Kick-off memo: life-size Halloween clown

Seasonal stores want a clown for the shop floor that customers then buy for the living room or hall. It is a life-size animatronic: when someone comes near, the upper body turns left and right, the eyes glow red and it laughs. One forefinger is at the lips; the other hand holds a blunt toy machete. We plan 8,000 a year.

Targets:
- Height between 1.8 and 2.3 m. It stands on 600 x 500 mm of floor, and nothing that moves reaches beyond 450 mm from the turning axis.
- Total mass at most 6.5 kg.
- It ships in a carton of 600 x 480 x 250 mm inside. One buyer puts it together without tools.
- The body turns through 50 degrees in all, one full cycle in about 4 s, with at least 0.5 N m available at the body.
- It starts for a person 1.5 m in front.
- Store duty: shows of 20 s, up to 30 an hour, ten hours a day, for eight weeks. Indoors only.
- People will hold it still, or twist it by hand until it slides on the floor. Neither may break it.
- Power comes from our standard class 2 adapter for 120 V outlets: 6 V, 12 W, a 1.83 m cord and a 5.5 x 2.1 mm plug. It must reach an outlet 1.5 m away. Our step pads, with a 3.5 mm plug, must also start the show.

The factory cost aim is 95 dollars, packed.

We are an ordinary seasonal-goods maker. In house or at regular suppliers we can get sewing, casting, electronics, machining, foam and rubber work, most kinds of plastics moulding, woodwork, metal forming, welding, printing and coating.

**Design reasoning**

**What the memo means in numbers**

Eight weeks of shows make 560 h x 30 x 20 s, or about 93 h of running. A small brushed motor can be expected to last that long, so the cost aim rules out a brushless one.

Hand twisting is the hardest load. At 5.7 kg the figure presses on the floor with 56 N. With friction of 0.5 at a mean radius of 0.25 m, the base slides at about 7 N m. I size the linkage for 15 N m.

**A tall figure from a short carton**

The legs span almost 0.9 m between foot and hip joints, so a one-piece leg can't go in a 600 mm carton. Each leg is two poles of 19 x 0.9 mm steel tube. All four are the same bent tube; the upper one is turned upside down and has its spigot at the other end. One 3.5 degree bend in each takes the legs from 286 mm apart at the floor to 200 at the hip. With its 80 mm of protruding spigot a pole is about 524 mm long.

Tube stands on tube, so the spring buttons carry no weight. They stop the joints from lifting and from turning. When the body is twisted until the base slides, each leg takes up to 3.5 N m, which is about 390 N on a button or 86 MPa on the tube wall. A 17 mm spigot in a 17.2 mm bore over 80 mm can tilt by 1 in 400. Summed over three joints, that is about 11 mm each way at the hat.

For the base, a 500 x 400 plate of 1.5 mm steel would weigh 2.4 kg. A frame of 7 mm rod, with two runners and a cross rod under the feet, weighs about 0.85 kg. The plate would push the total past 6.5 kg, so the rod frame wins.

**Turning without reversing the motor**

A gearmotor on the spine would have to reverse at both ends, which needs position sensing, and every hand load would go through its gears. A crank and rocker sets the travel by geometry while the motor runs one way. A 15 mm crank on a 35 mm rocker gives asin(15/35) = 25.4 degrees each way. The link is 56 mm long.

The still hip bar carries motor and gearbox underneath and the linkage on top, under a clear formed guard. The spine and what hangs on it turn.

**From 8,000 rpm to one sweep in 4 s**

Four spur stages of 5, 5, 5 and 4 give 500 to 1. A 280-size motor at 8,000 rpm turns the crank at 16 rpm, a cycle of 3.75 s. Its 2 mN m at best efficiency, through 500 to 1 at an assumed 65 %, gives 0.65 N m at the crank. Near mid stroke, where the leverage is least, the body turns 2.16 times slower than the crank and gets about 1.4 N m.

The gears are moulded. Twelve-tooth pinions keep the case small, and a profile shift of 0.35 avoids undercut. The first three stages have module 0.5, the last 0.8. Pinions and cluster gears are acetal; the output wheel is nylon, since unlike plastics wear less on each other.

**When somebody holds it still**

A stalled motor makes 13 mN m, or 4.2 N m at the output. That is 219 N on a last-stage tooth 6 mm wide, roughly 140 MPa at the pinion's root, and acetal would strip. So the output wheel turns freely on its shaft, and a spring presses it with about 41 N against a pinned disc with six ramped dogs. I estimate that it jumps at 1.0 to 1.4 N m, depending on the grease. Near mid stroke that is at most 3.0 N m on the body one way and 3.2 the other, or 8 N at a hand 380 mm out.

At the ends of the sweep crank and link are in line, and a hand on the body can't turn the crank. Then 15 N m acts on a lever of 31.6 mm and puts 475 N into the link:
- The link is an acetal H section, 12 x 5.8 mm. Pinned over 56 mm, it buckles near 730 N.
- The 6 mm output shaft sees about 270 MPa at the top edge of its upper bush, and 360 if the bush bears at mid-length, against roughly 400 MPa yield for cold-drawn free-cutting steel. Its upper bush sits in a boss that passes through the hip bar, which keeps the overhang short.
- The crank is sintered steel, because it holds a tapped thread for the link's shoulder screw. Pressing gives its D bore without machining.

**Carrying the upper body**

A 10 mm steel pivot runs in two flanged plastic bushes in a 44 mm tube through the hip bar. While the figure stands free, a push loads them little, since about 7 N at the shoulders tips it. The forced twist is worse: the link's 475 N puts about 630 N on the upper bush, or 6 MPa. Plain plastic bears that at a standstill, so ball bearings would add cost for nothing.

The spine is 16 x 1 mm square tube, and 15 N m of torsion puts 33 MPa in it. The shoulder frame is bent wire. It plugs into two sockets on the cross bar, so it comes off for the carton. Flat steel parts are blanked and pierced in one stroke, which pays at 8,000 a year and puts all their holes in the blank.

**Head, hands and clothes**

The head could be rotocast or blow moulded in vinyl. Blowing has the shorter cycle, and the cost aim decides for it. It controls the outside of the neck but not the inside, so the neck plug is a cup glued over the outside. The shoes are blown too. Hands and machete are moulded foam, light and soft at the far end of the swing.

The arms are 5 mm wire, each doubled back at the shoulder to a two-legged hook that can't turn in its bracket. The suit is one piece, hung on a still hoop at the hip and a turning hoop at the chest. Its top twists in between.

**Box, sensor and leads**

An ABS control box stands beside the spine with its speaker forward. Its side has the power socket and 3.5 mm jacks, one of them for the step pad. The infrared sensor is on the still hip and looks through a hole in the trousers, so its view doesn't swing.

The power socket is 1.2 m up. The adapter's cord alone would leave 0.6 m on the floor. A bought 1.83 m extension lead runs down the left trouser leg to a socket on the floor and leaves the adapter's whole cord free. Power, motor and sensor leads cross the waist in slack loops between ties.

A stalled motor draws 2.7 A, more than the adapter's 2 A, so the controller ramps it up and the motor has its own resettable fuse.

**Putting it together**

The factory delivers the hip, drive, spine and box as one unit. The buyer stacks lower poles, shoes, foam and upper poles, and pulls the suit over the legs. The hip unit goes in through the open back, then the hoop and the shoulder frame with two R-clips. Leads, arms and head follow. A shoe slides up its pole to free the button at the foot. For service the gearbox comes off with four screws, once guard, link and crank are removed.

**Against the memo**

- Height: met, 2,057 mm.
- Floor: met. The base is 500 x 400 and the toes reach 8 mm past its front.
- Moving reach: met, about 380 mm.
- Mass: 5.7 kg by estimate as drawn. The arm wire needed below makes it about 6.0, and straps and a stronger shoulder frame add to that, so the 6.5 kg isn't shown for release until they are worked out; to be weighed.
- Carton: the base is 500 x 400 x 179 mm, the pole 524 long, the hip unit about 474 x 290, and the head with its hat about 507 long. Each fits alone. Together they have to nest closely, with the arms bent flat, so the full pack is to be tested.
- Assembly by one person without tools: no joint needs a tool, though the wall hooks that keep it from tipping may; to be tested with buyers.
- Travel: met, 50.8 degrees. Cycle: met, 3.75 s.
- Torque: met, 1.4 N m at the weakest point of the stroke.
- Trigger at 1.5 m: met by the sensor's 2 m rating. Step pad: its jack takes the plug, but sits 1.24 m up on the turning body, inside the suit. The pad's cord length has to be asked for, and an extension lead added if it is too short.
- Store duty: 93 h; motor, gears and clutch are to be tested.
- Held still, or twisted by the body: clutch, linkage and shaft hold by calculation; to be tested. The thinnest margin is in the shoulder frame's 6 mm legs: 7 N m puts 40 N on each, 115 mm above its socket, or up to 215 MPa against a yield of 235. The friction is assumed, and at 6.0 kg it is 226 MPa, so these legs aren't shown to hold: they and their sockets must be made thicker.
- Twisted by a hand of the figure: missed. The 18 N that slide the base put at least 4.8 N m into the 5 mm arm wire at the shoulder, or 390 MPa. The arm bends first, and has to be bent back. Before release it needs 8 mm wire, since the right hand can be pulled with up to 30 N, half the weight, before the base slides; that puts about 10 N m into its elbow, 0.34 m below, or 200 MPa against a yield of 235. The wire takes the mass to about 6.0 kg and is harder to bend flat for the carton and back by hand; its hook and the shoulder frame must be worked out for the same pull.
- Indoor use: met. The box has open slots and would not stand rain.
- Adapter: met. The motor takes up to about 6 W as the clutch jumps, and the speaker 1 W. Outlet reach: 1.83 m of cord is free, but the floor socket lies 0.27 m from the turning axis, toward the front. That leaves 1.56 m toward the back, less the rise to the outlet, so a longer extension lead must let the socket lie on either side.
- Cost: not costed. The brushed motor, plain bushes, moulded gears, blown head and shared poles serve it.

One weak spot I can't accept: about 7 N at shoulder height tips the figure forward or back, and it can fall on a child. Before release, two straps must tie the middle of the still hip bar, where they let the base turn, through a gap in the seat seam to a wall or shop fixture close behind, which stops a fall backward. They need enough slack for the base to slide, and pivot and legs must be worked out for the harder pushes they will get. The model doesn't have the changes needed before release yet: its arms are still 5 mm wire, its shoulder legs 6 mm and its extension lead 1.83 m long, and it lacks the straps.

A weak spot that I accept: the hat sways with the joint play. Two more stay open. Near the ends of the sweep the linkage pushes harder than 8 N at the hand, though over a very short travel: up to the 18 N that slide the base. There is no stop button; the plug is pulled. Whether either will do is a question to the memo's author.

design.py (build123d, millimetres) builds the pieces and their assembly, and ends with product, the parts list, where each made piece names the folder of its shop programs. Its other words: bodies: what moves as one, the first standing still; joins: how the copies of a body hold; joints: a tree, each at 0 in the pose drawn; loops: pins that close a linkage; couples: gears, screws, belts and cables; springs: their two ends; cables: drawn only; order: each copy with the way it comes from, and how far; show: about six seconds of the product at work; slings: cloth or cord fast to two bodies; yearly: how many are made in a year; spec: the ratings, loads, sizes and flows of such a product; drives: what moves each axis; tools: tool points with their payload. Part 1 of 3:

FILE: design.py
"""Life-size Halloween clown animatronic: a dressed steel frame whose upper body twists. It faces +y; its right hand is at +x."""
import functools
import math

from build123d import *


# ---------------------------------------------------------------- costume
CLOTH = 0.5  # polyester; its stripes are printed. The suit is one piece: top and trousers are sewn together at the waist, and the top twists with the body
HEIGHT = 2057
WAIST_Z, WAIST_HALF, WAIST_DEEP = 1128, 149, 103  # the waist seam
HIP_Z, HIP_DEEP = 1116, 106  # where the trousers hang on the hip hoop
CHEST_Z, CHEST_DEEP = 1490, 96  # where the top hangs on the chest hoop
GATHER_Z, GATHER_X, GATHER_DEEP, ELASTIC_W = 137, (93, 192), 48, 6  # elastic round each ankle
# Rows of an upright body: z, from x, to x, depth behind, depth in front, fullness (2 is an ellipse). Depths
TROUSER_ROWS = [(38, 88, 198, 58, 58, 2.4), (66, 81, 202, 62, 62, 2.3), (100, 78, 204, 64, 64, 2.2), (122, 81, 202, 59, 59, 2.2),
                (GATHER_Z, *GATHER_X, GATHER_DEEP, GATHER_DEEP, 2), (152, 84, 199, 56, 56, 2.2), (175, 75, 206, 63, 63, 2.2), (215, 68, 208, 67, 67, 2.2),
                (275, 59, 207, 70, 70, 2.2), (390, 41, 201, 76, 76, 2.2), (510, 25, 193, 80, 80, 2.2), (630, 12, 186, 85, 85, 2.2),
                (745, 3, 177, 90, 90, 2.3), (800, -5, 173, 94, 94, 2.3), (860, -18, 169, 100, 100, 2.4), (920, -38, 165, 106, 106, 2.5),
                (980, -75, 161, 110, 110, 2.5), (1040, -120, 156, 110, 110, 2.4), (1100, -153, 153, 107, 107, 2.3), (HIP_Z, -152, 152, HIP_DEEP, HIP_DEEP, 2.3),
                (WAIST_Z, -WAIST_HALF, WAIST_HALF, WAIST_DEEP, WAIST_DEEP, 2.3)]
FOLD_DEPTH, GATHER_DEPTH, PUCKER_DEPTH = 3, 3, 1.5  # down the legs, at the ankles, and under the waist seam
INSTEP_X, INSTEP_Z, INSTEP_R = 142, 20, 84  # the front hem is cut back over the shoe
TOP_ROWS = [(WAIST_Z, -WAIST_HALF, WAIST_HALF, WAIST_DEEP, WAIST_DEEP, 2.3), (1160, -153, 153, 107, 108, 2.45), (1220, -157, 157, 111, 113, 2.6), (1350, -161, 161, 110, 112, 2.7), (1440, -162, 162, 104, 105, 2.7),
            (CHEST_Z, -158, 158, CHEST_DEEP, CHEST_DEEP, 2.6), (1528, -150, 150, 86, 83, 2.4), (1552, -138, 138, 80, 74, 2.2),
            (1572, -114, 114, 75, 66, 2.1), (1586, -86, 86, 72, 59, 2), (1600, -73, 73, 70.5, 56.5, 2), (1620, -72.5, 72.5, 70.5, 56.5, 2)]
PLACKET_W, PLACKET_Z, PLACKET_SEAM = 26, (1245, 1570), 7  # the back is open from the neck to the placket's foot; the placket is sewn to the left panel
TAPE_W, TAPE_T = 12, 0.7  # hook tape on the right panel, loop tape under the placket
SENSOR_X, SENSOR_Y, SENSOR_Z, SENSOR_HOLE = 32, 101, 1097, 18  # it stands on the still hip, and looks through the trousers just under their hoop
# Arms: head of the sleeve, elbow, wrist
ARM = {"right": ((160, 0, 1550), (201, 88, 1257), (42, 190, 1548)), "left": ((-160, 0, 1550), (-210, -8, 1222), (-200, 215, 1242))}
SLEEVE_R, FOREARM_R, CUFF_R, CROOK_R = 54, 47, 25, 7
SLEEVE_HEAD = [(0, 5), (4, 18), (14, 32), (32, 43), (62, 49)]  # below its top, radius
CUFF_BACK = 12  # the sleeve is gathered this far behind the wrist
# Pleated rings: (half width, behind, in front) of the inner and of the outer edge, and the outer edge's drop at the side, behind and in front
RUFF_Z, RUFF_TILT, RUFF_PLEATS = 1607, 0.13, 24
RUFF_NECK = (72, 70, 56)
RUFF_UPPER = ((208, 144, 115), (46, 118, 112))
RUFF_LOWER = ((202, 134, 111), (70, 142, 150))
RUFF_PLEAT, RUFF_CROWN = (1.5, 11), 11  # depth of a pleat at the neck and at the edge; how far the cloth arches
FRILL_R, FRILL_L, FRILL_PLEATS = 52, 14, 12
HAT_WALL, HAT_BINDING = 2, 6  # the cloth is bonded to stiff felt, which holds the cone up; tape binds the rim
HAT_ROWS = [(1725, -87, 87, 98, 98, 2.1), (1765, -85, 85, 96, 97, 2.1), (1785, -82, 82, 92, 93, 2.1), (1825, -73, 73, 82, 82, 2), (1865, -63, 63, 70, 70, 2), (1905, -52, 52, 57, 57, 2),
            (1945, -41, 41, 44, 44, 2), (1985, -30, 30, 32, 32, 2), (2025, -17, 17, 18, 18, 2), (HEIGHT, -3, 3, 3, 3, 2)]
HAT_RIM_Z, HAT_TILT = 1765, 13  # the rim rises toward the forehead
POMPOM_D, POMPOM_SEAT, POMPOM_Z = 48, 22, (1865, 1955)  # its seat lies this far from its centre

# ---------------------------------------------------------------- head, hands, shoes
HEAD_WALL = 1.5  # blown vinyl
BLOW_RING, BLOW_DOME = 88, 30  # under the neck, the mould closes on the tube round the blow pin; ring and dome are trimmed off
NECK_Z, NECK_HALF, NECK_BACK, NECK_FRONT = 1582, 69, 67, 52
HEAD_ROWS = [(NECK_Z - 12, -NECK_HALF, NECK_HALF, NECK_BACK, NECK_FRONT, 2), (1604, -NECK_HALF, NECK_HALF, NECK_BACK, NECK_FRONT, 2), (1613, -69, 69, 67, 60, 2),
             (1623, -70, 70, 68, 78, 2), (1637, -71, 71, 70, 86, 2), (1662, -73, 73, 75, 89, 2.1), (1690, -80, 80, 84, 89, 2.2), (1720, -82, 82, 92, 90, 2.2),
             (1742, -83, 83, 95, 92, 2.1), (1765, -83, 83, 94, 93, 2.1), (1785, -79, 79, 88, 91, 2.1), (1805, -68, 68, 77, 78, 2), (1822, -49, 49, 56, 56, 2),
             (1832, -27, 27, 31, 31, 2), (1835, -10, 10, 11, 11, 2)]
EYE_X, EYE_Z, EYE_D = 33, 1734, 25
# Swellings of the face, on both sides: x, z, half width, half height, rise
FACE = [(0, 1718, 9, 22, 11), (0, 1692, 12, 11, 20), (15, 1687, 8, 7, 9), (31, 1757, 22, 7, 5), (EYE_X - 4, EYE_Z, 19, 14, -10),
        (EYE_X + 16, EYE_Z, 10, 14, 3), (47, 1697, 16, 15, 8), (0, 1629, 22, 10, 6)]
MOUTH_Z, MOUTH_HALF, MOUTH_CURL, MOUTH_DEPTH, LIP = 1655, 50, 16, 5, 2
# Rows of an ear, from its root in the skull outward: x, from z, to z, half thickness
EAR_ROWS = [(70, 1679, 1774, 28), (80, 1686, 1763, 16), (84, 1690, 1757, 10.5), (88, 1693, 1754, 8), (94, 1702, 1754, 7.5), (98, 1715, 1751, 6), (100, 1726, 1744, 3.5)]
CONCHA_X, CONCHA_Z, CONCHA_DEPTH = 90, 1724, 3
SHOE_WALL, SHOE_TOP, SHOE_HOLE = 1.3, 140, 24  # the hole passes the pole and its button: the shoe is slid up the leg to free the catch
BLOW_HOLE, BLOW_Z = 20, 50  # in the heel, under the hem
# Rows of the shoe, from the ankle round the heel to the toe: (y, z) on the instep, (y, z) on heel and sole, half width, fullness above and below. Toe
SHOE_ROWS = [(38, 150, -40, 150, 37, 2, 2), (38, 120, -41, 116, 38, 2, 2), (41, 104, -47, 66, 44, 2, 2.3), (46, 95, -50, 24, 48, 2, 2.8), (50, 90, -47, 5, 50, 2, 4),
             (55, 85, -32, 0, 51, 2, 5), (65, 78, 10, 0, 51, 2.1, 6), (83, 70, 60, 0, 52, 2.2, 6), (108, 66, 104, 0, 56, 2.3, 6), (145, 73, 145, 0, 61, 2.3, 6),
             (178, 68, 178, 0, 54, 2.3, 5), (198, 53, 198, 3, 38, 2.2, 4), (208, 36, 208, 14, 14, 2, 2.4)]
# Hands: the wrist is the origin, the fingers point to +y, the back of the hand to +z; a right hand has its thumb at -x
PALM_ROWS = [(-22, 7, 7, 7), (-16, 16, 15, 15), (-2, 23, 21, 21), (22, 34, 19, 22), (50, 40, 18, 20), (72, 38, 16, 16), (84, 31, 10, 8)]  # y, half width, back, palm
KNUCKLES = [(-29, 98), (-10, 101), (9, 98), (27, 92)]  # of each finger: x, and how far it reaches when curled
FINGER_W, CURL_BACK, CURL_DEPTH, CURL_L = 21, 19, 48, 58
FOREFINGER = [(-29, 86, 0, 12.5), (-26, 128, 0, 10.5), (-22, 153, 0, 9.5), (-19, 173, 0, 8)]  # joints: x, y, z, radius
THUMB = [(-20, 22, 0, 16), (-43, 50, 0, 12.5), (-49, 74, 0, 11), (-47, 94, 0, 9.5)]
WRIST_DEPTH = 25  # the arm wire reaches this far past the wrist
GRIP_Y, GRIP_Z, GRIP_D = 66, -18, 22
HAND_POSE = {"right": ((-0.27, -0.35, 0.9), (0.3, 0.85, 0.42)), "left": ((0.2, 1, -0.14), (-0.82, 0.15, 0.56))}  # way of the fingers, way of the back
BLADE_L, BLADE_W, BLADE_T, BLADE_EDGE = 205, 52, 7, 3  # a blunt foam prop
HANDLE_L, GUARD, GUARD_AT = 136, (9, 50, 26), 68

# ---------------------------------------------------------------- frame
BASE_W, BASE_D, BASE_ROD, BASE_BEND = 500, 400, 7, 10.5
FOOT_X, HIP_X = 143, 100  # the legs at the floor and at the hip
WELD_GAP = 0.4  # at the butt weld of a closed ring
THIN, THICK = 1.52, 2.66  # steel sheet, 16 and 12 gauge
FOOT_PLATE_W, FOOT_PLATE_Y, DRAIN = 36, (-18, 100), 6
POLE_D, POLE_WALL, POLE_BEND, POLE_LEAN, POLE_UPRIGHT = 19, 0.9, 100, 3.5, 92
SPIGOT_D, SPIGOT_L, SPIGOT_OUT = 17, 110, 80
BUTTON_D, BUTTON_AT, BUTTON_STAND = 5, 22, 3  # spring button; its hole lies this far inside the outer tube
BUTTON_HOLE, CATCH_HOLE = 5.3, 5.5  # in the spigot and in the outer tube
CATCH_AT = BUTTON_AT + 0.2  # each joint stands tube on tube; the button lies at its hole's lower edge, and only keeps it from lifting
LEG_FOAM_D, LEG_FOAM_L, LEG_FOAM_BORE, KNEE_GAP = 60, 300, 18.6, 40  # the foam leaves the button at the knee free
HIP_SOCKET_L = 90  # the same tube, mouth up, is the stub on each foot plate
BAR_L, BAR_W, BAR_R = 290, 60, 12
WIRE_SOCKET_D, WIRE_SOCKET_WALL, WIRE_SOCKET_L = 9, 1.2, 30  # the bore leaves room for the powder on socket and wire
LOCK_WIRE, LOCK_L, LOCK_HOLE, LOCK_AT = 2, 41, 2.5, 23  # a DIN 11024 R-clip through socket and wire locks the shoulder frame on
HOOP_WIRE, ARM_WIRE, LEG_WIRE, ROD_D, TAB_W = 5, 5, 6, 8, 16  # the arms can be bent to another pose by hand
HOOP_INSET = HOOP_WIRE / 2 + 2 * CLOTH
HIP_HOOP = (136, HIP_DEEP - HOOP_INSET, 80)  # half length, half width and end radius of its centre line
CHEST_HOOP = (140, CHEST_DEEP - HOOP_INSET, 55)
PIVOT_D, PIVOT_PLAY, PIVOT_TUBE_D, PIVOT_TUBE_L, PIVOT_TUBE_UP, PIVOT_LIFT = 10, 0.06, 16, 44, 12, 0.8
BUSH_D, BUSH_L, BUSH_FLANGE, BUSH_FLANGE_T = 12, 10, 18, 1
SPINE_W, SPINE_WALL, SPINE_TOP = 16, 1, 1428
CROSS_BAR_L, CROSS_BAR_HOLE, RIB_X = 204, 9.2, 88  # square tube like the spine; each socket goes through its top and stands on its floor
SENSOR_D, SENSOR_L, SENSOR_LENS, SENSOR_PILOT, SENSOR_SCREWS = 28, 14, 14, 9, 19  # its lead leaves through the pilot
PERCH_W, PERCH_Y = 30, 8  # the sensor's bracket, and where it starts on the hip bar
NECK_BAR_L = 2 * RIB_X + LEG_WIRE  # it carries the head on the shoulder frame, which comes off the spine for the carton
TIE_W, TIE_T, TIE_ROOM, SPINE_TIE_Z, LEG_TIE_Z, PERCH_TIE_Y = 10, 1, 3.2, (1135, 1392), 1036, 48  # hook-and-loop ties for the leads
HEAD_TIE_W = 2.5  # a nylon tie on the neck fork takes the pull of the eyes' lead
FORK_WIRE, FORK_W, FORK_L, FORK_BEND, FORK_SLOT = ARM_WIRE, 20, 56, 7.5, 5.8  # the slot leaves room for the powder, and for the scatter of a hook's width
HOOK_DEPTH, HOOK_TIP = 44, 4  # the arm's own wire is doubled back to a two-legged hook: below and above its bracket's top
BRACKET_W, BRACKET_H, BRACKET_LEG, BRACKET_HOLE = 36, 26, 22, 14  # the slot lies this far from the web's back
ARM_FOAM_D, ARM_BEND = 34, 30
PLUG_WALL, PLUG_H, PLUG_BOSS_H, PLUG_GRIP, LEAD_HOLE = 2, 14, 16, 4, (-28, -20)
PRONG_SLOT = 1.2  # one hole is a slot, for the scatter of the fork's width
PLUG_PLAY, PLUG_SKIRT = (0.2, 0.8), (1.6, 1.4)  # play for glue, and wall: at the floor and at the mouth
LENS_Y, LENS_SKIRT, LENS_DOME, LENS_WALL, LED_SOCKET = 70, 11, 7, 1.6, 8.6

# ---------------------------------------------------------------- twist drive
# At the ends of the sweep a hand can't turn the crank, so the linkage itself bears 15 N m on the body, twice what slides the base on the floor:
# 475 N in the link, which buckles at 730 N, and 270 MPa in the output shaft, whose upper bush reaches through the hip bar
CRANK_R, LINK_L, ROCKER_R = 15, 56, 35  # 25 degrees each way
ROCKER_HUB, ROCKER_HOLES = 26, (10.1, 4.1)  # for the pivot and the link's screw
STOP_R, STOP_W, STOP_ANGLE = 22, 8, 35  # the linkage sets the travel; a tab in a slot keeps the leads from winding up while the link is off
CRANK_H, CRANK_HUB, CRANK_EYE, CRANK_W, CRANK_PLAY, SET_SCREW_L = 8, 15, 10, 8, 0.06, 5
LINK_H, LINK_W, LINK_RAIL, LINK_EYE, LINK_WEB, WEB = 5.8, 12, 2.4, 2.8, 2, 3
CROSS_PIN, CROSS_PIN_L = 2.5, 16  # through the output shaft, driven by the clutch disc
PIN_D, PIN_L, PIN_THREAD, PIN_THREAD_L, PIN_CORE = 5, 6, 4, 8, 3.3  # shoulder screws, M4
GUARD_X, GUARD_Y, GUARD_H, GUARD_FLANGE, GUARD_SCREW = (-93, -30), (-29, 49), 31, 13, (-101, 20)
GUARD_SHEET, GUARD_T = 1.5, 1  # before and after forming
# Gearbox, greased: its origin is on the output shaft, under the hip bar. 5 x 5 x 5 x 4 = 500 to 1, so 8000 rpm give 16 sweeps a minute
FINE, COARSE, PINION_TEETH, WHEEL_TEETH, OUTPUT_TEETH, SHIFT = 0.5, 0.8, 12, 60, 48, 0.35
ROOT_R = 0.38  # at the foot of each tooth, in modules
CASE_X, CASE_R, CASE_DEPTH, CASE_WALL, DRAFT = 11, 35, 29, 2, 1
EAR_R, EAR_D, EAR_H, MOUNT_ANGLES, LID_ANGLES = 38, 6.4, 10, (35, 145, 215, 325), (90, 270)
SCREW_HOLE, SCREW_PILOT, SCREW_BOSS = 3.4, 2.3, 6.2  # for tapping screws of 2.9, and M3
GEAR_PIN, GEAR_PIN_L, GEAR_PIN_TOP, GEAR_BORE, GEAR_BOSS, GEAR_LIFT = 2, 24, -2, 2.1, 4.4, 0.3
MOTOR_BEARING = 142  # where the motor stands, seen from the first gear
OUTPUT_Z, OUTPUT_W, THIRD_Z, THIRD_W, THIRD_PINION = -11, 6, -15.6, 3, 7.6
SECOND_Z, FIRST_Z, CLUSTER_W, CLUSTER_PINION, PINION_Z, PINION_W = -18.6, -21.7, 2.5, 3.5, -23, 4
SHAFT_D, SHAFT_PLAY, SHAFT_BORE, JOURNAL_D, JOURNAL_L, SHAFT_BOSS = 6, 0.04, 6.15, 4, 4, 12.4
SHAFT_FLAT = 2.5  # from the axis: the usual 6 mm D shaft
SHAFT_BUSH_D, FOOT_BUSH_L, HEAD_BUSH_L, SHAFT_BUSH_FLANGE, HEAD_BUSH_SEAT = 8, 4, 8, 12, 7.97  # the long seat is reamed
# Clutch: the spring presses the free output wheel up against the pinned disc, with 41 N, and with 49 N when the dogs have climbed out.
# Greased (friction 0.05 to 0.1), they start to climb at 0.85 to 1.15 N m and jump at 1.0 to 1.4
CLUTCH_D, CLUTCH_T, CLUTCH_H, CLUTCH_GAP, CLUTCH_SLOT, WHEEL_HUB, WHEEL_HUB_L = 28, 2, 5.5, 0.1, 3, 8.3, 4.5
DOGS, DOG_R, DOG_L, DOG_H, DOG_W, DOG_FLANK = 6, 11.3, 4.6, 1, 3.5, 38  # the flanks lean this far from the axis, and bear at their outer ends
SPRING_D, SPRING_WIRE, SPRING_FITTED, SPRING_FREE, SPRING_COILS = 11, 1.2, 9, 14.5, 3
MOTOR_D, MOTOR_FLATS, MOTOR_L, MOTOR_BOSS, MOTOR_TABS, MOTOR_TAB_X = 24.2, 18.3, 30.8, 8, 3.5, 8  # 280 can
CUP_WALL, CUP_EAR, CUP_EAR_T, CUP_BOSS = 1.6, 16, 3.5, 6.5
PAD_D, PAD_T, PAD_SQUEEZE = 10, 3, 1  # foam behind the motor

# ---------------------------------------------------------------- control box; z is 0 where its shells meet, and points to the rear
BOX_X, BOX_Z = -60, 1258
BOX_W, BOX_H, BOX_R, BOX_WALL, BOX_BACK, BOX_FRONT = 96, 160, 7, 2, 16, 36
FLANGE_W, FLANGE_L, FLANGE_SLOT, STRAP_W = 72, 17, (24, 89), 14
BOX_SCREW, WELL_D, LEAD_NOTCH = (35, 67), 6.6, (14, 9)
BOARD_X, BOARD_Y, BOARD_T, BOARD_TOP = (-45, 31), (-62, 22), 1.6, 2
BOARD_SCREWS = [(x, y) for x in (-39, 26) for y in (-57, 17)]
POWER_Y, TRIGGER_Y, AUDIO_Y = -42, -20, 0  # jacks in the outer wall: 5.5 x 2.1 barrel, 3.5 mm, 3.5 mm
POWER_AXIS, POWER_NOTCH, JACK_NOTCH = 6.5, (10, 13.4), (8, 8.5)
JACK_IN, JACK_RELIEF, JACK_CORNER = 4, (3.1, 4.4), 0.4  # sleeve pin of an SJ1-352x jack from the board's edge; the cut-out for its nose: from that pin, and its width
POWER_LUGS = [(13.7, 0, 90), (7.7, 0, 90), (10.7, -4.7, 0)]  # behind its mouth, beside its axis, turn
VOLUME_AT, KNOB_D, KNOB_H, POT_H, POT_FLAT = (14, -8), 15, 16, 25, 7
MODE_AT, MODE_TRAVEL, MODE_WELL, MODE_FLOOR = (14, -32), 2, (18, 14), 9  # the slide switch lies in a well for a fingertip
POT_PIN_Y, POT_PITCH, POT_HOLE, POT_LUGS, POT_SLOT = 7.5, 2.5, 1.1, 9.6, (2.2, 1.3)  # the 9 mm potentiometer on the board
MODE_HOLES = [(-3, 0.9), (-1, 0.9), (1, 0.9), (3, 0.9), (-5.1, 1.5), (5.1, 1.5)]  # four pins and two frame legs: x, hole
LEAD_X = {"eyes": -22, "sensor": -8, "speaker": 8, "motor": 0}  # JST PH sockets; the motor's is at the lower edge
LEAD_IN, LEAD_PLUG_L = 7, 22  # from the edge to their pins; an in-line plug
SPEAKER_D, SPEAKER_Y, SPEAKER_SEAT, GRILLE_D, GRILLE_PITCH, GRILLE_SLOT = 50, 42, 1, 43, 5, 2.4
# An extension lead of 1.83 m runs from the box down the left leg and out of its cuff, to a socket on the floor. All 1.83 m of the adapter's own cord are free
# to reach an outlet on any side, and its plug pulls out if the cord is tripped over; it lies coiled here
INLET_D, INLET_L, INLET_AT = 10, 30, (-FOOT_X + 34, 245)
ADAPTER, ADAPTER_AT, COIL_R, COIL_TURNS = (72, 44, 31), (-FOOT_X - 12, 345), 58, 5

# ---------------------------------------------------------------- places that follow from the sizes
PLATE_TOP = BASE_ROD + THIN
POLE_Z = PLATE_TOP + HIP_SOCKET_L
POLE_SHIFT = (FOOT_X - HIP_X) / 2
POLE_RISE = POLE_UPRIGHT + POLE_SHIFT / math.tan(math.radians(POLE_LEAN))
POLE_POINTS = [(0, 0, 0), (0, 0, POLE_UPRIGHT), (-POLE_SHIFT, 0, POLE_RISE)]
BAR_Z = POLE_Z + 2 * POLE_RISE + HIP_SOCKET_L
BAR_TOP = BAR_Z + THICK
ROCKER_Z = BAR_Z + PIVOT_TUBE_UP + BUSH_FLANGE_T
LINK_Z = ROCKER_Z + THICK
SPINE_L = round(SPINE_TOP - LINK_Z)
CROSS_BAR_Z = LINK_Z + SPINE_L + SPINE_W / 2
PIVOT_CLIP_Z = BAR_Z + PIVOT_TUBE_UP - PIVOT_TUBE_L - BUSH_FLANGE_T - PIVOT_LIFT - 2  # under the washer
CRANK_X = -math.sqrt(LINK_L ** 2 + ROCKER_R ** 2 - CRANK_R ** 2)
ROCKER_ANGLE = 180 - math.degrees(math.atan2(LINK_L, math.sqrt(ROCKER_R ** 2 - CRANK_R ** 2)))
SWING = math.degrees(math.asin(CRANK_R / ROCKER_R))
FINE_GAP, COARSE_GAP = FINE * (PINION_TEETH + WHEEL_TEETH) / 2, COARSE * (PINION_TEETH + OUTPUT_TEETH) / 2
NECK_Y = LEG_WIRE / 2 + ROD_D + THIN - BRACKET_HOLE  # the neck bar runs inside its bracket
NECK_PRONGS = [(way * FORK_W / 2, NECK_Y) for way in (1, -1)]
LED_Z = LENS_SKIRT + LENS_DOME - LENS_WALL - LED_SOCKET - 1
ARM_HOOK_X = CHEST_HOOP[0] - CHEST_HOOP[2] + math.sqrt((CHEST_HOOP[2] - HOOP_WIRE / 2) ** 2 - BRACKET_W ** 2 / 4) - BRACKET_HOLE  # both edges of the web lie on the hoop
ARM_HOOK_Z = CHEST_Z + BRACKET_H / 2


# ---------------------------------------------------------------- lofted skins
def blend(rows, step):
    """Rows at even steps, on curves that pass through the given ones and never overshoot them."""
    gaps = [max(math.dist(a[0:2], b[0:2]), math.dist(a[2:4], b[2:4]), abs(a[4] - b[4]), abs(a[5] - b[5])) for a, b in zip(rows, rows[1:])]
    rates = [[(v - u) / h for u, v in zip(a, b)] for a, b, h in zip(rows, rows[1:], gaps)]
    slopes = [rates[0], *([2 * p * q / (p + q) if p * q > 0 else 0 for p, q in zip(a, b)] for a, b in zip(rates, rates[1:])), rates[-1]]
    out = []
    for k, h in enumerate(gaps):
        count = max(round(h / step), 1)
        for t in (i / count for i in range(count)):
            out.append([(1 + 2 * t) * (1 - t) ** 2 * a + t * (1 - t) ** 2 * h * p + t * t * (3 - 2 * t) * b + t * t * (t - 1) * h * q
                        for a, b, p, q in zip(rows[k], rows[k + 1], slopes[k], slopes[k + 1])])
    return [*out, rows[-1]]


def sections(rows, plane, step, count=40, relief=None):
    """Rings of points through rows (u0, v0, u1, v1, above, below, fullness, fullness): each spans two points of the plane and stands out to both
    its sides. relief(point, turn) raises the skin away from the plane."""
    rings = []
    for u0, v0, u1, v1, above, below, n0, n1 in blend(rows, step):
        ring = []
        for turn in (2 * math.pi * (k / count + 1 / 8) for k in range(count)):
            c, s = math.cos(turn), math.sin(turn)
            n = n1 if c > 0 else n0
            full = (abs(c) ** n + abs(s) ** n) ** (-1 / n)
            along = (1 + c * full) / 2
            point = plane.from_local_coords((u0 + (u1 - u0) * along, v0 + (v1 - v0) * along, s * full * (above if s > 0 else below)))
            ring.append(point + plane.z_dir * (s * relief(point, turn)) if relief else point)
        rings.append(ring)
    return rings


def upright(rows, step, count=40, relief=None):
    return sections([(x0, z, x1, z, back, front, n, n) for z, x0, x1, back, front, n in rows], Plane.XZ, step, count, relief)


def inset(rings, wall, shut=()):
    """The same rings, one wall further in. An open end stays in its plane; a shut one (0 the first, -1 the last) draws back by the wall."""
    out, last = [], len(rings) - 1
    for i, ring in enumerate(rings):
        middle = sum(ring, Vector()) / len(ring)
        axis = (ring[0] - middle).cross(ring[len(ring) // 4] - middle).normalized()
        way = (rings[min(i + 1, last)][0] - rings[max(i - 1, 0)][0]).dot(axis) + (rings[min(i + 1, last)][len(ring) // 2] - rings[max(i - 1, 0)][len(ring) // 2]).dot(axis)
        outward = axis * math.copysign(1, way) * (1 if i else -1)
        moved = []
        for k, point in enumerate(ring):
            normal = (ring[(k + 1) % len(ring)] - ring[k - 1]).cross(rings[min(i + 1, last)][k] - rings[max(i - 1, 0)][k]).normalized() * math.copysign(1, way)
            if i in (0, last):
                flat = normal - axis * normal.dot(axis)
                normal = flat + outward if -(i > 0) in shut else flat / max(flat.dot(flat), 0.4)
            moved.append(point - normal * wall)
        out.append(moved)
    return out


def lofted(rings):
    """The faces through the rings, lofted five rings at a time, and the first and last ring as wires."""
    wires = [Wire([Edge.make_spline(ring, periodic=True, parameters=list(range(len(ring) + 1)))]) for ring in rings]
    runs = math.ceil((len(wires) - 1) / 4)
    ends = [round(k * (len(wires) - 1) / runs) for k in range(runs + 1)]
    return [Shell.make_loft(wires[a:b + 1]).face() for a, b in zip(ends, ends[1:])], wires[0], wires[-1]


def body(rings):
    """The smooth solid through the rings."""
    faces, first, last = lofted(rings)
    return Solid(Shell([*faces, Face(first), Face(last)])).fix()


def hollow(rings, wall, shut=False):
    """That solid as a skin of one wall, open at its first end and, unless shut, at its last."""
    (outside, a, b), (inside, c, d) = lofted(rings), lofted(inset(rings, wall, [-1] * shut))
    return Solid(Shell([*outside, *inside, Face(a, [c]), *([Face(b), Face(d)] if shut else [Face(b, [d])])])).fix()


def bell(x, width):
    return math.exp(-(x / width) ** 2)


# ---------------------------------------------------------------- trousers and top
@functools.cache
def trouser_rings():
    def folds(p, turn):
        hanging = FOLD_DEPTH * bell(p.Z - 520, 330) * math.sin(7 * turn + p.Z / 260)
        puckers = PUCKER_DEPTH * bell(p.Z - HIP_Z, 20) * min((WAIST_Z - p.Z) / (WAIST_Z - HIP_Z), 1) * (1 - math.cos(20 * turn))
        return hanging + puckers + GATHER_DEPTH * bell(p.Z - GATHER_Z, 38) * math.sin(16 * turn)
    return upright(TROUSER_ROWS, 30, 80, folds)


@functools.cache
def make_trouser_panel(side, front):
    with BuildPart() as panel:
        add(hollow([ring if front else ring[40:] + ring[:40] for ring in trouser_rings()], CLOTH))  # the rings start on the half that is cut away
        split(bisect_by=Plane.XZ, keep=Keep.BOTTOM if front else Keep.TOP)  # side seam and inseam
        split(bisect_by=Plane.YZ)  # seat seam
        if front:
            with BuildSketch(Plane.XZ):
                with Locations((INSTEP_X, INSTEP_Z)):
                    Circle(INSTEP_R)
            extrude(amount=2 * INSTEP_R, both=True, mode=Mode.SUBTRACT)
        if front and side == "right":
            with BuildSketch(Plane.XZ):
                with Locations((SENSOR_X, SENSOR_Z)):
                    Circle(SENSOR_HOLE / 2)
            extrude(amount=-2 * HIP_DEEP, mode=Mode.SUBTRACT)
        if side == "left":
            mirror(about=Plane.YZ, mode=Mode.REPLACE)
    return panel.part


def make_elastic():
    """Sewn into the troughs of the gather, which it draws in."""
    with BuildPart() as elastic:
        with BuildSketch():
            for less, mode in ((CLOTH, Mode.ADD), (2 * CLOTH, Mode.SUBTRACT)):
                Ellipse((GATHER_X[1] - GATHER_X[0]) / 2 - less, GATHER_DEEP - GATHER_DEPTH - less, mode=mode)
        extrude(amount=ELASTIC_W / 2, both=True)
    return elastic.part


@functools.cache
def top_rings():
    return upright(TOP_ROWS, 25, 64, lambda p, turn: 0.7 * FOLD_DEPTH * bell(p.Z - 1270, 110) * min((p.Z - WAIST_Z) / 50, 1) * (math.cos(12 * turn) - 1) / 2)


COLLAR = Plane((0, 0, RUFF_Z - CLOTH), (1, 0, 0), (0, RUFF_TILT, 1))  # the ruff lies on this edge


def arm_plane(side):
    """The plane of an arm: the elbow is its origin, x runs up the upper arm and y toward the wrist."""
    head, elbow, wrist = map(Vector, ARM[side])
    return Plane(elbow, head - elbow, (head - elbow).cross(wrist - elbow))


def arm_sizes(side):
    """Lengths of upper arm and forearm, and the angle between them."""
    head, elbow, wrist = map(Vector, ARM[side])
    return (head - elbow).length, (wrist - elbow).length, (head - elbow).get_angle(wrist - elbow)


def polar(radius, angle, about=(0, 0)):
    return about[0] + radius * math.cos(math.radians(angle)), about[1] + radius * math.sin(math.radians(angle))


@functools.cache
def sleeve_rings(side):
    """From the cuff up the forearm, round the elbow and up to the sleeve's head."""
    upper, fore, angle = arm_sizes(side)
    crook = (FOREARM_R + CROOK_R) / math.tan(math.radians(angle / 2))
    centre = (crook, FOREARM_R + CROOK_R)

    def forearm(at, r):
        return (*polar(r, angle - 90, polar(at, angle)), *polar(r, angle + 90, polar(at, angle)), r, r, 2, 2)

    end = fore - CUFF_BACK
    rows = [forearm(end, CUFF_R), forearm(end - 8, CUFF_R + 4), forearm(end - 30, CUFF_R + 13), forearm(end - 75, FOREARM_R - 3), forearm(crook + 16, FOREARM_R)]
    outline = [polar(FOREARM_R + 3, angle + 90, polar(crook / 2, angle)), *(polar(SLEEVE_R - 2, angle + 90 + (180 - angle) * k / 4) for k in range(5)), (crook / 2, -SLEEVE_R)]
    for q in outline:
        way = math.degrees(math.atan2(q[1] - centre[1], q[0] - centre[0]))
        rows.append((*polar(CROOK_R, way, centre), *q, SLEEVE_R - 1, SLEEVE_R - 1, 2, 2 + (math.dist(q, centre) / SLEEVE_R - 2) / 2))
    rows.append((crook + 16, FOREARM_R, crook + 16, -SLEEVE_R, SLEEVE_R + 2, SLEEVE_R + 2, 2, 2))
    rows += [(upper - down, min(r, FOREARM_R), upper - down, -r, r, r, 2, 2) for down, r in SLEEVE_HEAD[::-1]]
    wrist = Vector(ARM[side][2])
    return sections(rows, arm_plane(side), 16, 48, lambda p, turn: 0.7 * GATHER_DEPTH * bell((p - wrist).length - 85, 35) * math.sin(10 * turn))


@functools.cache
def make_top_panel(side, front):
    with BuildPart() as panel:
        add(hollow(top_rings(), CLOTH))
        split(bisect_by=Plane.YZ, keep=Keep.TOP if side == "right" else Keep.BOTTOM)
        split(bisect_by=Plane.XZ, keep=Keep.BOTTOM if front else Keep.TOP)
        split(bisect_by=COLLAR, keep=Keep.BOTTOM)
        add(body(inset(sleeve_rings(side), CLOTH)), mode=Mode.SUBTRACT)  # armhole
    return panel.part


@functools.cache
def make_sleeve_panel(side, above):
    with BuildPart() as panel:
        add(hollow(sleeve_rings(side), CLOTH))
        split(bisect_by=arm_plane(side), keep=Keep.TOP if above else Keep.BOTTOM)
        add(body(top_rings()), mode=Mode.SUBTRACT)  # set into the armhole
    return panel.solids().sort_by(SortBy.VOLUME)[-1]


@functools.cache
def back_skin():
    return Shell(lofted(top_rings())[0])


@functools.cache
def on_back(x, z):
    """The point of the top's back, and its outward normal."""
    point, normal = min(back_skin().find_intersection_points(Axis((x, 0, z), (0, -1, 0))), key=lambda hit: hit[0].Y)
    return point, normal * -math.copysign(1, normal.Y)


def back_strip(profile, thick, past=0):
    """A strip up the back along the closure, whose inside stands off the top by (x, lift); it may run past both ends."""
    low, high = PLACKET_Z[0] - past, PLACKET_Z[1] + past
    wires = []
    for z in (low + (high - low) * k / 26 for k in range(27)):
        spots = [(*on_back(x, z), lift) for x, lift in profile]
        inside, outside = ([point + Vector(0, (lift + more) / normal.Y, 0) for point, normal, lift in spots] for more in (0, thick))
        wires.append(Wire.make_polygon(inside + outside[::-1]))
    return Solid.make_loft(wires)


def placket_profile(past=0):
    """Sewn down on the left panel, it rises over both tapes."""
    edge = PLACKET_W / 2 + past
    return [(-edge, 0), (PLACKET_SEAM - PLACKET_W / 2, 0), (0, 2 * TAPE_T), (edge, 2 * TAPE_T)]


def make_placket():
    with BuildPart() as placket:
        add(back_strip(placket_profile(), CLOTH))
    return placket.part


def make_tape(lift):
    with BuildPart() as tape:
        add(back_strip([(PLACKET_W / 2 - TAPE_W, lift), (PLACKET_W / 2, lift)], TAPE_T))
    return tape.part


# ---------------------------------------------------------------- ruff, frills, hat
def pleat_lines(inner, outer, drop, pleats, depth, crown, tilt=0.0):
    """The creases of a pleated ring about z, each as three points from its inner to its outer edge."""
    lines = []
    for k in range(pleats):
        for share, raised in ((0, 0), (0.2, 1), (0.72, 1), (0.92, 0)):  # a box pleat
            turn = 2 * math.pi * (k + share + 0.04) / pleats - math.pi / 2
            c, s = math.cos(turn), math.sin(turn)
            j = 2 if s > 0 else 1
            near = Vector(inner[0] * c, inner[j] * s, raised * depth[0] - tilt * inner[j] * s)
            far = Vector(outer[0] * c, outer[j] * s, -drop[j] - (drop[0] - drop[j]) * abs(c) ** 3)
            run = (far - near).normalized()
            far += (Vector(0, 0, 1) - run * run.Z).normalized() * (raised * depth[1])
            lines.append((near, (near + far) / 2 + Vector(0, 0, crown), far))
    return lines


def pleated(lines):
    """Cloth that lies on those creases and closes on itself."""
    outer = []
    for before, line, after in zip(lines[-1:] + lines, lines, lines[1:] + lines[:1]):
        arc = Edge.make_three_point_arc(*line)
        across = [(b - p).normalized() + (p - a).normalized() for a, p, b in zip(before, line, after)]
        outer.append([p + (arc % (k / 2)).cross(across[k]).normalized() * CLOTH for k, p in enumerate(line)])
    rows = [[Edge.make_three_point_arc(*line) for line in side] for side in (lines, outer)]
    rows += [[Edge.make_line(a[k], b[k]) for a, b in zip(lines, outer)] for k in (0, 2)]
    return Solid(Shell([Face.make_surface_from_curves(a, b) for row in rows for a, b in zip(row, row[1:] + row[:1])])).fix()


def ruff_lines(layer):
    return pleat_lines(RUFF_NECK, *layer, RUFF_PLEATS, RUFF_PLEAT, RUFF_CROWN, RUFF_TILT)


def frill_lines():
    return pleat_lines((CUFF_R - 2,) * 3, (FRILL_R,) * 3, (FRILL_L,) * 3, FRILL_PLEATS, (0.5, 6), 2)


def make_ruff(layer):
    with BuildPart() as ruff:
        add(pleated(ruff_lines(layer)))
    return ruff.part


def make_frill():
    with BuildPart() as frill:
        add(pleated(frill_lines()))
    return frill.part


@functools.cache
def hat_rings():
    return upright(HAT_ROWS, 25, 32)


HAT_RIM = Plane((0, 0, HAT_RIM_Z), (1, 0, 0), (0, -math.sin(math.radians(HAT_TILT)), math.cos(math.radians(HAT_TILT))))


def make_hat_panel(side):
    with BuildPart() as panel:
        add(hollow(hat_rings(), HAT_WALL))
        split(bisect_by=HAT_RIM)
        split(bisect_by=Plane.YZ, keep=Keep.TOP if side == "right" else Keep.BOTTOM)  # seams behind and in front
    return panel.part


def make_hat_binding():
    with BuildPart() as binding:
        add(hollow(inset(hat_rings()[:5], -CLOTH), CLOTH))
        split(bisect_by=HAT_RIM)
        split(bisect_by=HAT_RIM.offset(HAT_BINDING), keep=Keep.BOTTOM)
    return binding.part


def make_pompom():
    with BuildPart() as pompom:
        Sphere(POMPOM_D / 2)
        split(bisect_by=Plane.XY.offset(-POMPOM_SEAT))
    return pompom.part


def pompom_place(z):
    """On the hat's front seam."""
    below, above = next((a, b) for a, b in zip(HAT_ROWS, HAT_ROWS[1:]) if a[0] <= z < b[0])
    slope = Vector(0, above[4] - below[4], above[0] - below[0])
    seat = Vector(0, below[4], below[0]) + slope * ((z - below[0]) / slope.Z)
    return Plane(seat, (1, 0, 0), (0, slope.Z, -slope.Y)).offset(POMPOM_SEAT - CLOTH).location


# ---------------------------------------------------------------- head, shoes, hands, machete
def face_relief(p, turn):
    if p.Y <= 0:
        return 0
    rise = sum(high * bell(p.Z - z, tall) * (bell(p.X - x, wide) + bell(p.X + x, wide) * (x > 0)) for x, z, wide, tall, high in FACE)
    off = p.Z - MOUTH_Z - MOUTH_CURL * (p.X / MOUTH_HALF) ** 2
    return rise + math.exp(-(p.X / MOUTH_HALF) ** 6) * (LIP * (bell(off - 9, 7) + bell(off + 9, 7)) - MOUTH_DEPTH * bell(off, 5.5))


@functools.cache
def head_rings():
    return upright(HEAD_ROWS, 4, 96, face_relief)


@functools.cache
def ear_rings(way):
    rows = [(x, z0, x, z1, half, half, 2.4, 2.4) for x, z0, z1, half in EAR_ROWS]
    rings = sections(rows, Plane.XZ, 3, 32, lambda p, turn: -CONCHA_DEPTH * bell(p.X - CONCHA_X, 7) * bell(p.Z - CONCHA_Z, 17) * (p.Y > 0))
    return rings if way > 0 else [[Vector(-p.X, p.Y, p.Z) for p in ring[::-1]] for ring in rings]


def make_head_form():
    """The outside of the head, with the dome and the ring that it is blown through."""
    r, foot = BLOW_RING / 2, HEAD_ROWS[0][0] - BLOW_DOME
    with BuildPart() as form:
        skull, _, crown = lofted(head_rings())
        dome, mouth, _ = lofted(upright([(z, -r, r, r, r, 2) for z in (foot - BLOW_DOME, foot)] + HEAD_ROWS[:1], 8, 96))
        add(Solid(Shell([Face(mouth), *dome, *skull, Face(crown)])).fix())
        add([body(ear_rings(way)) for way in (1, -1)])
    return form.part


def make_head():
    with BuildPart() as head:
        add(hollow(head_rings(), HEAD_WALL, shut=True))
        room = body(inset(head_rings(), HEAD_WALL / 2, [-1]))
        add([body(ear_rings(way)).cut(room) for way in (1, -1)])
        ear_room = body(inset(ear_rings(1), HEAD_WALL, [0, -1]))
        add([ear_room, ear_room.mirror(Plane.YZ)], mode=Mode.SUBTRACT)
        split(bisect_by=Plane.XY.offset(NECK_Z + PLUG_WALL + 0.12))  # it stands on the plug's floor, in the glue
        with BuildSketch(Plane.XZ):
            with Locations((EYE_X, EYE_Z), (-EYE_X, EYE_Z)):
                Circle(EYE_D / 2)  # round eye holes
        extrude(amount=-2 * NECK_FRONT, mode=Mode.SUBTRACT)
    return head.part


@functools.cache
def shoe_rings():
    return sections([(y0, z0, y1, z1, half, half, n0, n1) for y0, z0, y1, z1, half, n0, n1 in SHOE_ROWS], Plane.YZ, 10, 64)


def make_shoe():
    with BuildPart() as shoe:
        add(hollow(shoe_rings(), SHOE_WALL, shut=True))
        split(bisect_by=Plane.XY.offset(SHOE_TOP), keep=Keep.BOTTOM)
        with Locations((0, 0, 10)):
            Hole(SHOE_HOLE / 2, 12)
        with BuildSketch(Plane.XZ):
            with Locations((0, BLOW_Z)):
                Circle(BLOW_HOLE / 2)
        extrude(amount=3 * BLOW_HOLE, mode=Mode.SUBTRACT)
    return shoe.part


def finger(joints):
    """Round joints (x, y, z, radius) with a tapered bone from each to the next."""
    solids = [Solid.make_sphere(r, Plane((x, y, z))) for x, y, z, r in joints]
    for (*a, ra), (*b, rb) in zip(joints, joints[1:]):
        solids.append(Solid.make_cone(ra - 0.7, rb - 0.9, math.dist(a, b), Plane(a, z_dir=Vector(b) - Vector(a))))
    return solids


def curled_finger(x, reach, depth):
    """From the knuckle down to the middle joint, and back to the palm."""
    with BuildPart() as curl:
        with BuildSketch(Plane.YZ.offset(x)):
            Polygon((reach, 0), (reach - 2, CURL_BACK), (reach - CURL_L + 8, CURL_BACK - 4), (reach - CURL_L, 0), (reach - CURL_L + 10, 5 - depth), (reach - 4, -depth), align=None)
            fillet(vertices().filter_by(lambda v: abs(v.Y) > 1), FINGER_W / 2 + 2)
            fillet(vertices().filter_by(lambda v: abs(v.Y) < 0.01), FINGER_W / 2 + 2)
        extrude(amount=FINGER_W / 2, both=True)
        fillet(curl.faces().filter_by(Plane.YZ).edges(), FINGER_W / 2 - 1)
    return curl.part


@functools.cache
def make_hand(side):
    """The right hand holds its forefinger to the lips; the left is a fist round the machete's handle."""
    curled = KNUCKLES[1:] if side == "right" else KNUCKLES
    with BuildPart() as hand:
        add(body(sections([(-half, y, half, y, back, palm, *[2 + max(y, 0) / 120] * 2) for y, half, back, palm in PALM_ROWS], Plane.XY, 12, 32)))
        add([curled_finger(x, reach, CURL_DEPTH - abs(x + 8) / 7) for x, reach in curled])
        add(finger(THUMB))
        if side == "right":
            add(finger(FOREFINGER))
        else:
            mirror(about=Plane.YZ, mode=Mode.REPLACE)
    return hand.part


def make_drilled_hand(side):
    with BuildPart() as hand:
        add(make_hand(side))
        with BuildSketch(Plane(wrist_way(side) * WRIST_DEPTH, z_dir=wrist_way(side))):
            Circle(ARM_WIRE / 2)
        extrude(amount=-2 * WRIST_DEPTH - CUFF_BACK, mode=Mode.SUBTRACT)
        if side == "left":
            with BuildSketch(Plane.YZ):
                with Locations((GRIP_Y, GRIP_Z)):
                    Circle(GRIP_D / 2)
            extrude(amount=HANDLE_L / 2, both=True, mode=Mode.SUBTRACT)
    return hand.part


def hand_place(side):
    fingers, back = (Vector(v).normalized() for v in HAND_POSE[side])
    across = fingers.cross(back).normalized()
    return Plane(ARM[side][2], across, across.cross(fingers)).location


def wrist_way(side):
    """The forearm's direction, as the hand sees it."""
    elbow, wrist = map(Vector, ARM[side][1:])
    return Plane(hand_place(side)).to_local_coords(wrist + (wrist - elbow).normalized())


def make_machete():
    """The guard is at the origin; the blade points to +x with its edge to +y."""
    with BuildPart() as machete:
        back = -GUARD[1] / 2 + 8
        with BuildSketch() as blade:
            with BuildLine():
                Polyline((BLADE_L, back - 4), (0, back), (0, back + 0.6 * BLADE_W), (0.72 * BLADE_L, back + BLADE_W))
                TangentArc((0.72 * BLADE_L, back + BLADE_W), (BLADE_L, back + 6), tangent=(0.72 * BLADE_L, 0.4 * BLADE_W))
                Line((BLADE_L, back + 6), (BLADE_L, back - 4))
            make_face()
        extrude(amount=BLADE_T / 2, both=True)
        flats = machete.faces().filter_by(Plane.XY)
        cutting = [e for f in flats for e in f.edges() if e.center().Y > back + 10 and e.center().X > 1]
        for flat in flats:
            chamfer([e for e in machete.edges() if any(e.center() == c.center() for c in cutting) and e.center().Z * flat.center().Z > 0], (BLADE_T - BLADE_EDGE) / 2)
        with BuildSketch(Plane.YZ.offset(2 - GUARD[0])):
            RectangleRounded(GUARD[1], GUARD[2], GUARD[2] / 2 - 3)
        extrude(amount=GUARD[0])
        with BuildSketch(Plane.YZ):
            Circle(GRIP_D / 2 - 0.1)
        extrude(amount=-HANDLE_L)
        fillet(machete.edges().sort_by(Axis.X)[0], GRIP_D / 3)
    return machete.part


def frill_place(side):
    elbow, wrist = map(Vector, ARM[side][1:])
    way = (wrist - elbow).normalized()
    return Plane(wrist - way * (CUFF_BACK - 0.5), z_dir=-way).location


# ---------------------------------------------------------------- rod, wire and tube
ON = (Align.CENTER, Align.CENTER, Align.MIN)
UNDER = (Align.CENTER, Align.CENTER, Align.MAX)


def make_tube(d, length, wall=None):
    with BuildPart() as tube:
        Cylinder(d / 2, length, align=ON)
        if wall:
            Hole(d / 2 - wall)
    return tube.part


def make_bent(points, d, bend, wall=None):
    """Wire or tube that runs through the corner points, with one radius for all bends or one for each."""
    with BuildPart() as bent:
        with BuildLine() as path:
            FilletPolyline(*points, radius=bend)
        with BuildSketch(Plane(points[0], z_dir=Vector(points[1]) - Vector(points[0]))):
            Circle(d / 2)
            if wall:
                Circle(d / 2 - wall, mode=Mode.SUBTRACT)
        sweep(path=path.line)
    return bent.part


def base_points():
    x, y, z = (BASE_W - BASE_ROD) / 2, (BASE_D - BASE_ROD) / 2, BASE_ROD / 2
    return [(WELD_GAP / 2, y, z), (x, y, z), (x, -y, z), (-x, -y, z), (-x, y, z), (-WELD_GAP / 2, y, z)]


def oval(long, wide, end):
    """The radius of an oval's flanks, and the angle that each end turns through, to either side of the long axis."""
    flank = ((long - end) ** 2 + wide ** 2 - end ** 2) / (2 * (wide - end))
    return flank, math.degrees(math.atan2(flank - wide, long - end))


def oval_arcs(long, wide, end):
    """Radius and angle of each arc, from the butt weld in the middle of the front flank."""
    flank, angle = oval(long, wide, end)
    half = 90 - angle - math.degrees(WELD_GAP / 2 / flank)
    return [(flank, half), (end, 2 * angle), (flank, 180 - 2 * angle), (end, 2 * angle), (flank, half)]


def oval_start(long, wide, end):
    flank, _ = oval(long, wide, end)
    turn = math.degrees(WELD_GAP / 2 / flank)
    return Vector(polar(flank, 90 + turn, (0, wide - flank))), Vector(polar(1, 180 + turn))


def make_hoop(size):
    with BuildPart() as hoop:
        start, heading = at, way = oval_start(*size)
        with BuildLine() as path:
            for radius, angle in oval_arcs(*size):
                arc = JernArc(at, way, radius, angle)
                at, way = arc @ 1, arc % 1
        with BuildSketch(Plane(start, z_dir=heading)):
            Circle(HOOP_WIRE / 2)
        sweep(path=path.line)
    return hoop.part


RIB_R = CHEST_HOOP[1] - oval(*CHEST_HOOP)[0] + math.sqrt(oval(*CHEST_HOOP)[0] ** 2 - RIB_X ** 2)  # the hoop's half width at a rib
RIB_LEG = 16
SHOULDER_LEG_Z = CROSS_BAR_Z - SPINE_W / 2 + SPINE_WALL
SHOULDER_LEG_L = round(CHEST_Z + RIB_LEG + RIB_R - SHOULDER_LEG_Z - 0.1, 1)
HOOP_LEG_L = round(HIP_Z - HOOP_WIRE / 2 - BAR_TOP, 1)
FORK_POINTS = [(-FORK_W / 2, 0, -FORK_L), (-FORK_W / 2, 0, 0), (FORK_W / 2, 0, 0), (FORK_W / 2, 0, -FORK_L)]


def make_rib():
    with BuildPart() as rib:
        with BuildLine(Plane.YZ) as path:
            Line((RIB_R, 0), (RIB_R, RIB_LEG))
            CenterArc((0, RIB_LEG), RIB_R, 0, 180)
            Line((-RIB_R, RIB_LEG), (-RIB_R, 0))
        with BuildSketch():
            with Locations((0, RIB_R)):
                Circle(HOOP_WIRE / 2)
        sweep(path=path.line)
    return rib.part


ARM_BENDS = [FORK_BEND] * 3 + [ARM_BEND] * 2
HOOK_RISE = FORK_BEND - math.sqrt((FORK_BEND - ARM_WIRE / 2) ** 2 - (FORK_BEND - FORK_SLOT / 2) ** 2)  # the hook's upper bend seats on the slot's edge


def arm_points(side):
    """Down and up the hook, out over the bracket, down to the elbow, and into the hand."""
    head, elbow, wrist = map(Vector, ARM[side])
    way, y = math.copysign(1, head.X), FORK_W / 2
    hook = [Vector(way * ARM_HOOK_X, at, ARM_HOOK_Z + z) for at, z in ((-y, HOOK_TIP), (-y, -HOOK_DEPTH), (y, -HOOK_DEPTH), (y, HOOK_RISE))]
    return [*hook, Vector(head.X + way * 14, y, hook[-1].Z), elbow, wrist + (wrist - elbow).normalized() * (WRIST_DEPTH - 1)]


def make_arm_foam(side):
    """Foam tube, pushed round the elbow."""
    *_, shoulder, elbow, hand = arm_points(side)
    points = [shoulder + (elbow - shoulder).normalized() * 34, elbow, hand + (elbow - hand).normalized() * 55]
    return make_bent(points, ARM_FOAM_D, ARM_BEND, (ARM_FOAM_D - ARM_WIRE) / 2)


def make_locking_tube(d, length, wall=None):
    """A socket or a wire leg, with the cross hole for an R-clip."""
    with BuildPart() as tube:
        add(make_tube(d, length, wall))
        with BuildSketch(Plane.YZ):
            with Locations((0, LOCK_AT)):
                Circle(LOCK_HOLE / 2)
        extrude(amount=d, both=True, mode=Mode.SUBTRACT)
    return tube.part


def make_pierced_tube(d, length, hole_d, hole_z):
    with BuildPart() as tube:
        add(make_tube(d, length, POLE_WALL))
        with BuildSketch(Plane.XZ):
            with Locations((0, hole_z)):
                Circle(hole_d / 2)
        extrude(amount=d, mode=Mode.SUBTRACT)
    return tube.part


def make_spigot():
    return make_pierced_tube(SPIGOT_D, SPIGOT_L, BUTTON_HOLE, SPIGOT_L - SPIGOT_OUT + BUTTON_AT)


def make_hip_socket():
    return make_pierced_tube(POLE_D, HIP_SOCKET_L, CATCH_HOLE, CATCH_AT)


POLE_END = Pos(POLE_POINTS[2]) * Rot(0, -POLE_LEAN, 0)


def make_pole():
    """One hole takes the button of the spigot that plugs in; the other, the plug weld of the pole's own spigot."""
    with BuildPart() as pole:
        add(make_bent(POLE_POINTS, POLE_D, POLE_BEND, POLE_WALL))
        with BuildSketch(Plane.XZ):
            with Locations(*[(p.X, p.Z) for p in (Vector(0, 0, CATCH_AT), (POLE_END * Pos(0, 0, -CATCH_AT)).position)]):
                Circle(CATCH_HOLE / 2)
        extrude(amount=POLE_D, mode=Mode.SUBTRACT)
    return pole.part


def make_pivot_tube():
    with BuildPart() as tube:
        add(make_tube(PIVOT_TUBE_D, PIVOT_TUBE_L, (PIVOT_TUBE_D - BUSH_D) / 2))
        chamfer(tube.edges().filter_by(GeomType.CIRCLE).group_by(SortBy.RADIUS)[0], 0.4)
    return tube.part


def make_square_tube(length):
    with BuildPart() as tube:
        with BuildSketch():
            RectangleRounded(SPINE_W, SPINE_W, 2 * SPINE_WALL)
            RectangleRounded(SPINE_W - 2 * SPINE_WALL, SPINE_W - 2 * SPINE_WALL, SPINE_WALL, mode=Mode.SUBTRACT)
        extrude(amount=length)
    return tube.part


CROSS_BAR_HOLES = [(CROSS_BAR_L / 2 + way * RIB_X, CROSS_BAR_HOLE, -1) for way in (1, -1)] + [(CROSS_BAR_L / 2, DRAIN, 1)]  # along it, diameter, side; the last vents the spine

def make_cross_bar():
    """Along z; its top is toward -x."""
    with BuildPart() as bar:
        add(make_square_tube(CROSS_BAR_L))
        for z, d, side in CROSS_BAR_HOLES:
            with BuildSketch(Plane.YZ):
                with Locations((0, z)):
                    Circle(d / 2)
            extrude(amount=side * SPINE_W, mode=Mode.SUBTRACT)
    return bar.part


# ---------------------------------------------------------------- sheet steel
def make_foot_plate():
    with BuildPart() as plate:
        with BuildSketch():
            with Locations((0, sum(FOOT_PLATE_Y) / 2)):
                RectangleRounded(FOOT_PLATE_W, FOOT_PLATE_Y[1] - FOOT_PLATE_Y[0], 4)
            Circle(DRAIN / 2, mode=Mode.SUBTRACT)
        extrude(amount=THIN)
    return plate.part


def ears(angles):
    return [polar(EAR_R, angle, (CASE_X, 0)) for angle in angles]


def bar_holes():
    """Centre and diameter."""
    screws = [(CRANK_X + x, y) for x, y in ears(MOUNT_ANGLES)] + [(GUARD_SCREW[0], way * GUARD_SCREW[1]) for way in (1, -1)]
    return [((0, 0), PIVOT_TUBE_D + 0.2), ((CRANK_X, 0), SHAFT_BOSS + 0.3), ((HIP_X, 0), DRAIN), ((-HIP_X, 0), DRAIN), *((p, SCREW_HOLE) for p in screws)]


STOP_SLOT_W = THICK + 2.4
STOP_SLOT_HALF = STOP_ANGLE + math.degrees(math.atan2(STOP_W / 2, STOP_R - THICK / 2))


def make_hip_bar():
    with BuildPart() as bar:
        with BuildSketch():
            RectangleRounded(BAR_L, BAR_W, BAR_R)
            for at, d in bar_holes():
                with Locations(at):
                    Circle(d / 2, mode=Mode.SUBTRACT)
            with BuildLine(mode=Mode.PRIVATE) as track:
                CenterArc((0, 0), STOP_R, -90 - STOP_SLOT_HALF, 2 * STOP_SLOT_HALF)
            SlotArc(track.wire(), STOP_SLOT_W, mode=Mode.SUBTRACT)
        extrude(amount=THICK)
    return bar.part


ROCKER_PIN = polar(ROCKER_R, ROCKER_ANGLE)
STOP_DROP = ROCKER_Z - BAR_Z - 0.3


def rocker_outline(tail):
    """Corners (x, y, radius) of the blank, whose tail reaches that far back."""
    half, eye = ROCKER_HUB / 2, 6.5
    tip = [polar(eye, ROCKER_ANGLE + turn, polar(ROCKER_R + eye, ROCKER_ANGLE)) for turn in (-90, 90)]
    return [(STOP_W / 2, -tail, 1.5), (STOP_W / 2, -half, 1.5), (half, -half, 4), (half, half, 4), (*polar(eye, ROCKER_ANGLE - 90, polar(ROCKER_R / 2, ROCKER_ANGLE)), 2), (*tip[0], eye - 0.5), (*tip[1], eye - 0.5),
            (*polar(eye, ROCKER_ANGLE + 90, polar(ROCKER_R / 2, ROCKER_ANGLE)), 6), (-half, -half, 4), (-STOP_W / 2, -half, 1.5), (-STOP_W / 2, -tail, 1.5)]


def make_rocker():
    """Its tail is bent down into the hip bar's slot."""
    with BuildPart() as rocker:
        start = STOP_R - 1.5 * THICK  # of the bend
        with BuildSketch() as flat:
            corners = rocker_outline(start)
            Polygon(*[c[:2] for c in corners], align=None)
            for x, y, r in corners[1:-1]:
                fillet(flat.vertices().sort_by_distance((x, y, 0))[0], r)
            Circle(ROCKER_HOLES[0] / 2, mode=Mode.SUBTRACT)
            with Locations(ROCKER_PIN):
                Circle(ROCKER_HOLES[1] / 2, mode=Mode.SUBTRACT)
        extrude(amount=THICK)
        with BuildSketch(Plane.YZ):
            with Locations((-start, -THICK)):
                Circle(2 * THICK)
                Circle(THICK, mode=Mode.SUBTRACT)
                Rectangle(2 * THICK, 2 * THICK, align=(Align.MAX, Align.MIN), mode=Mode.INTERSECT)
            with Locations((-STOP_R, -THICK)):
                Rectangle(THICK, STOP_DROP - THICK, align=(Align.CENTER, Align.MAX))
        extrude(amount=STOP_W / 2, both=True)
        fillet(rocker.edges().filter_by(Axis.Y).group_by(Axis.Z)[0], 1.5)
    return rocker.part


STRAP_X = (BOX_X - FLANGE_W / 2, SPINE_W / 2)


def make_strap():
    with BuildPart() as strap:
        with BuildSketch():
            with Locations((sum(STRAP_X) / 2, 0)):
                RectangleRounded(STRAP_X[1] - STRAP_X[0], STRAP_W, 2)
            with Locations((BOX_X - FLANGE_SLOT[0], 0), (BOX_X + FLANGE_SLOT[0], 0)):
                Circle(SCREW_HOLE / 2, mode=Mode.SUBTRACT)
        extrude(amount=THIN)
    return strap.part


def make_bracket():
    """A channel on its side: the two legs of a hook or fork drop through both flanges. The origin is on top, in the middle of the slot."""
    with BuildPart() as bracket:
        with BuildSketch(Plane.YZ):
            with Locations((BRACKET_HOLE - BRACKET_LEG, -BRACKET_H / 2)):
                RectangleRounded(2 * BRACKET_LEG, BRACKET_H, 2 * THIN)
                RectangleRounded(2 * BRACKET_LEG - 2 * THIN, BRACKET_H - 2 * THIN, THIN, mode=Mode.SUBTRACT)
                Rectangle(2 * BRACKET_LEG, 2 * BRACKET_H, align=(Align.MAX, Align.CENTER), mode=Mode.SUBTRACT)
        extrude(amount=BRACKET_W / 2, both=True)
        fillet(bracket.edges().filter_by(Axis.Z).group_by(Axis.Y)[0], 2)
        with BuildSketch():
            SlotCenterToCenter(FORK_W, FORK_SLOT)
        extrude(amount=-BRACKET_H, mode=Mode.SUBTRACT)
    return bracket.part


PERCH_FACE = SENSOR_Y - SENSOR_L  # the sensor's back lies on the bracket's flange
PERCH_L, PERCH_RISE = PERCH_FACE - PERCH_Y, round(SENSOR_Z - BAR_TOP)
PERCH_H = PERCH_RISE + SENSOR_D / 2 - 2
PERCH_HOLES = [(0, SENSOR_PILOT + 0.3), (SENSOR_SCREWS / 2, SCREW_HOLE), (-SENSOR_SCREWS / 2, SCREW_HOLE)]  # x, diameter
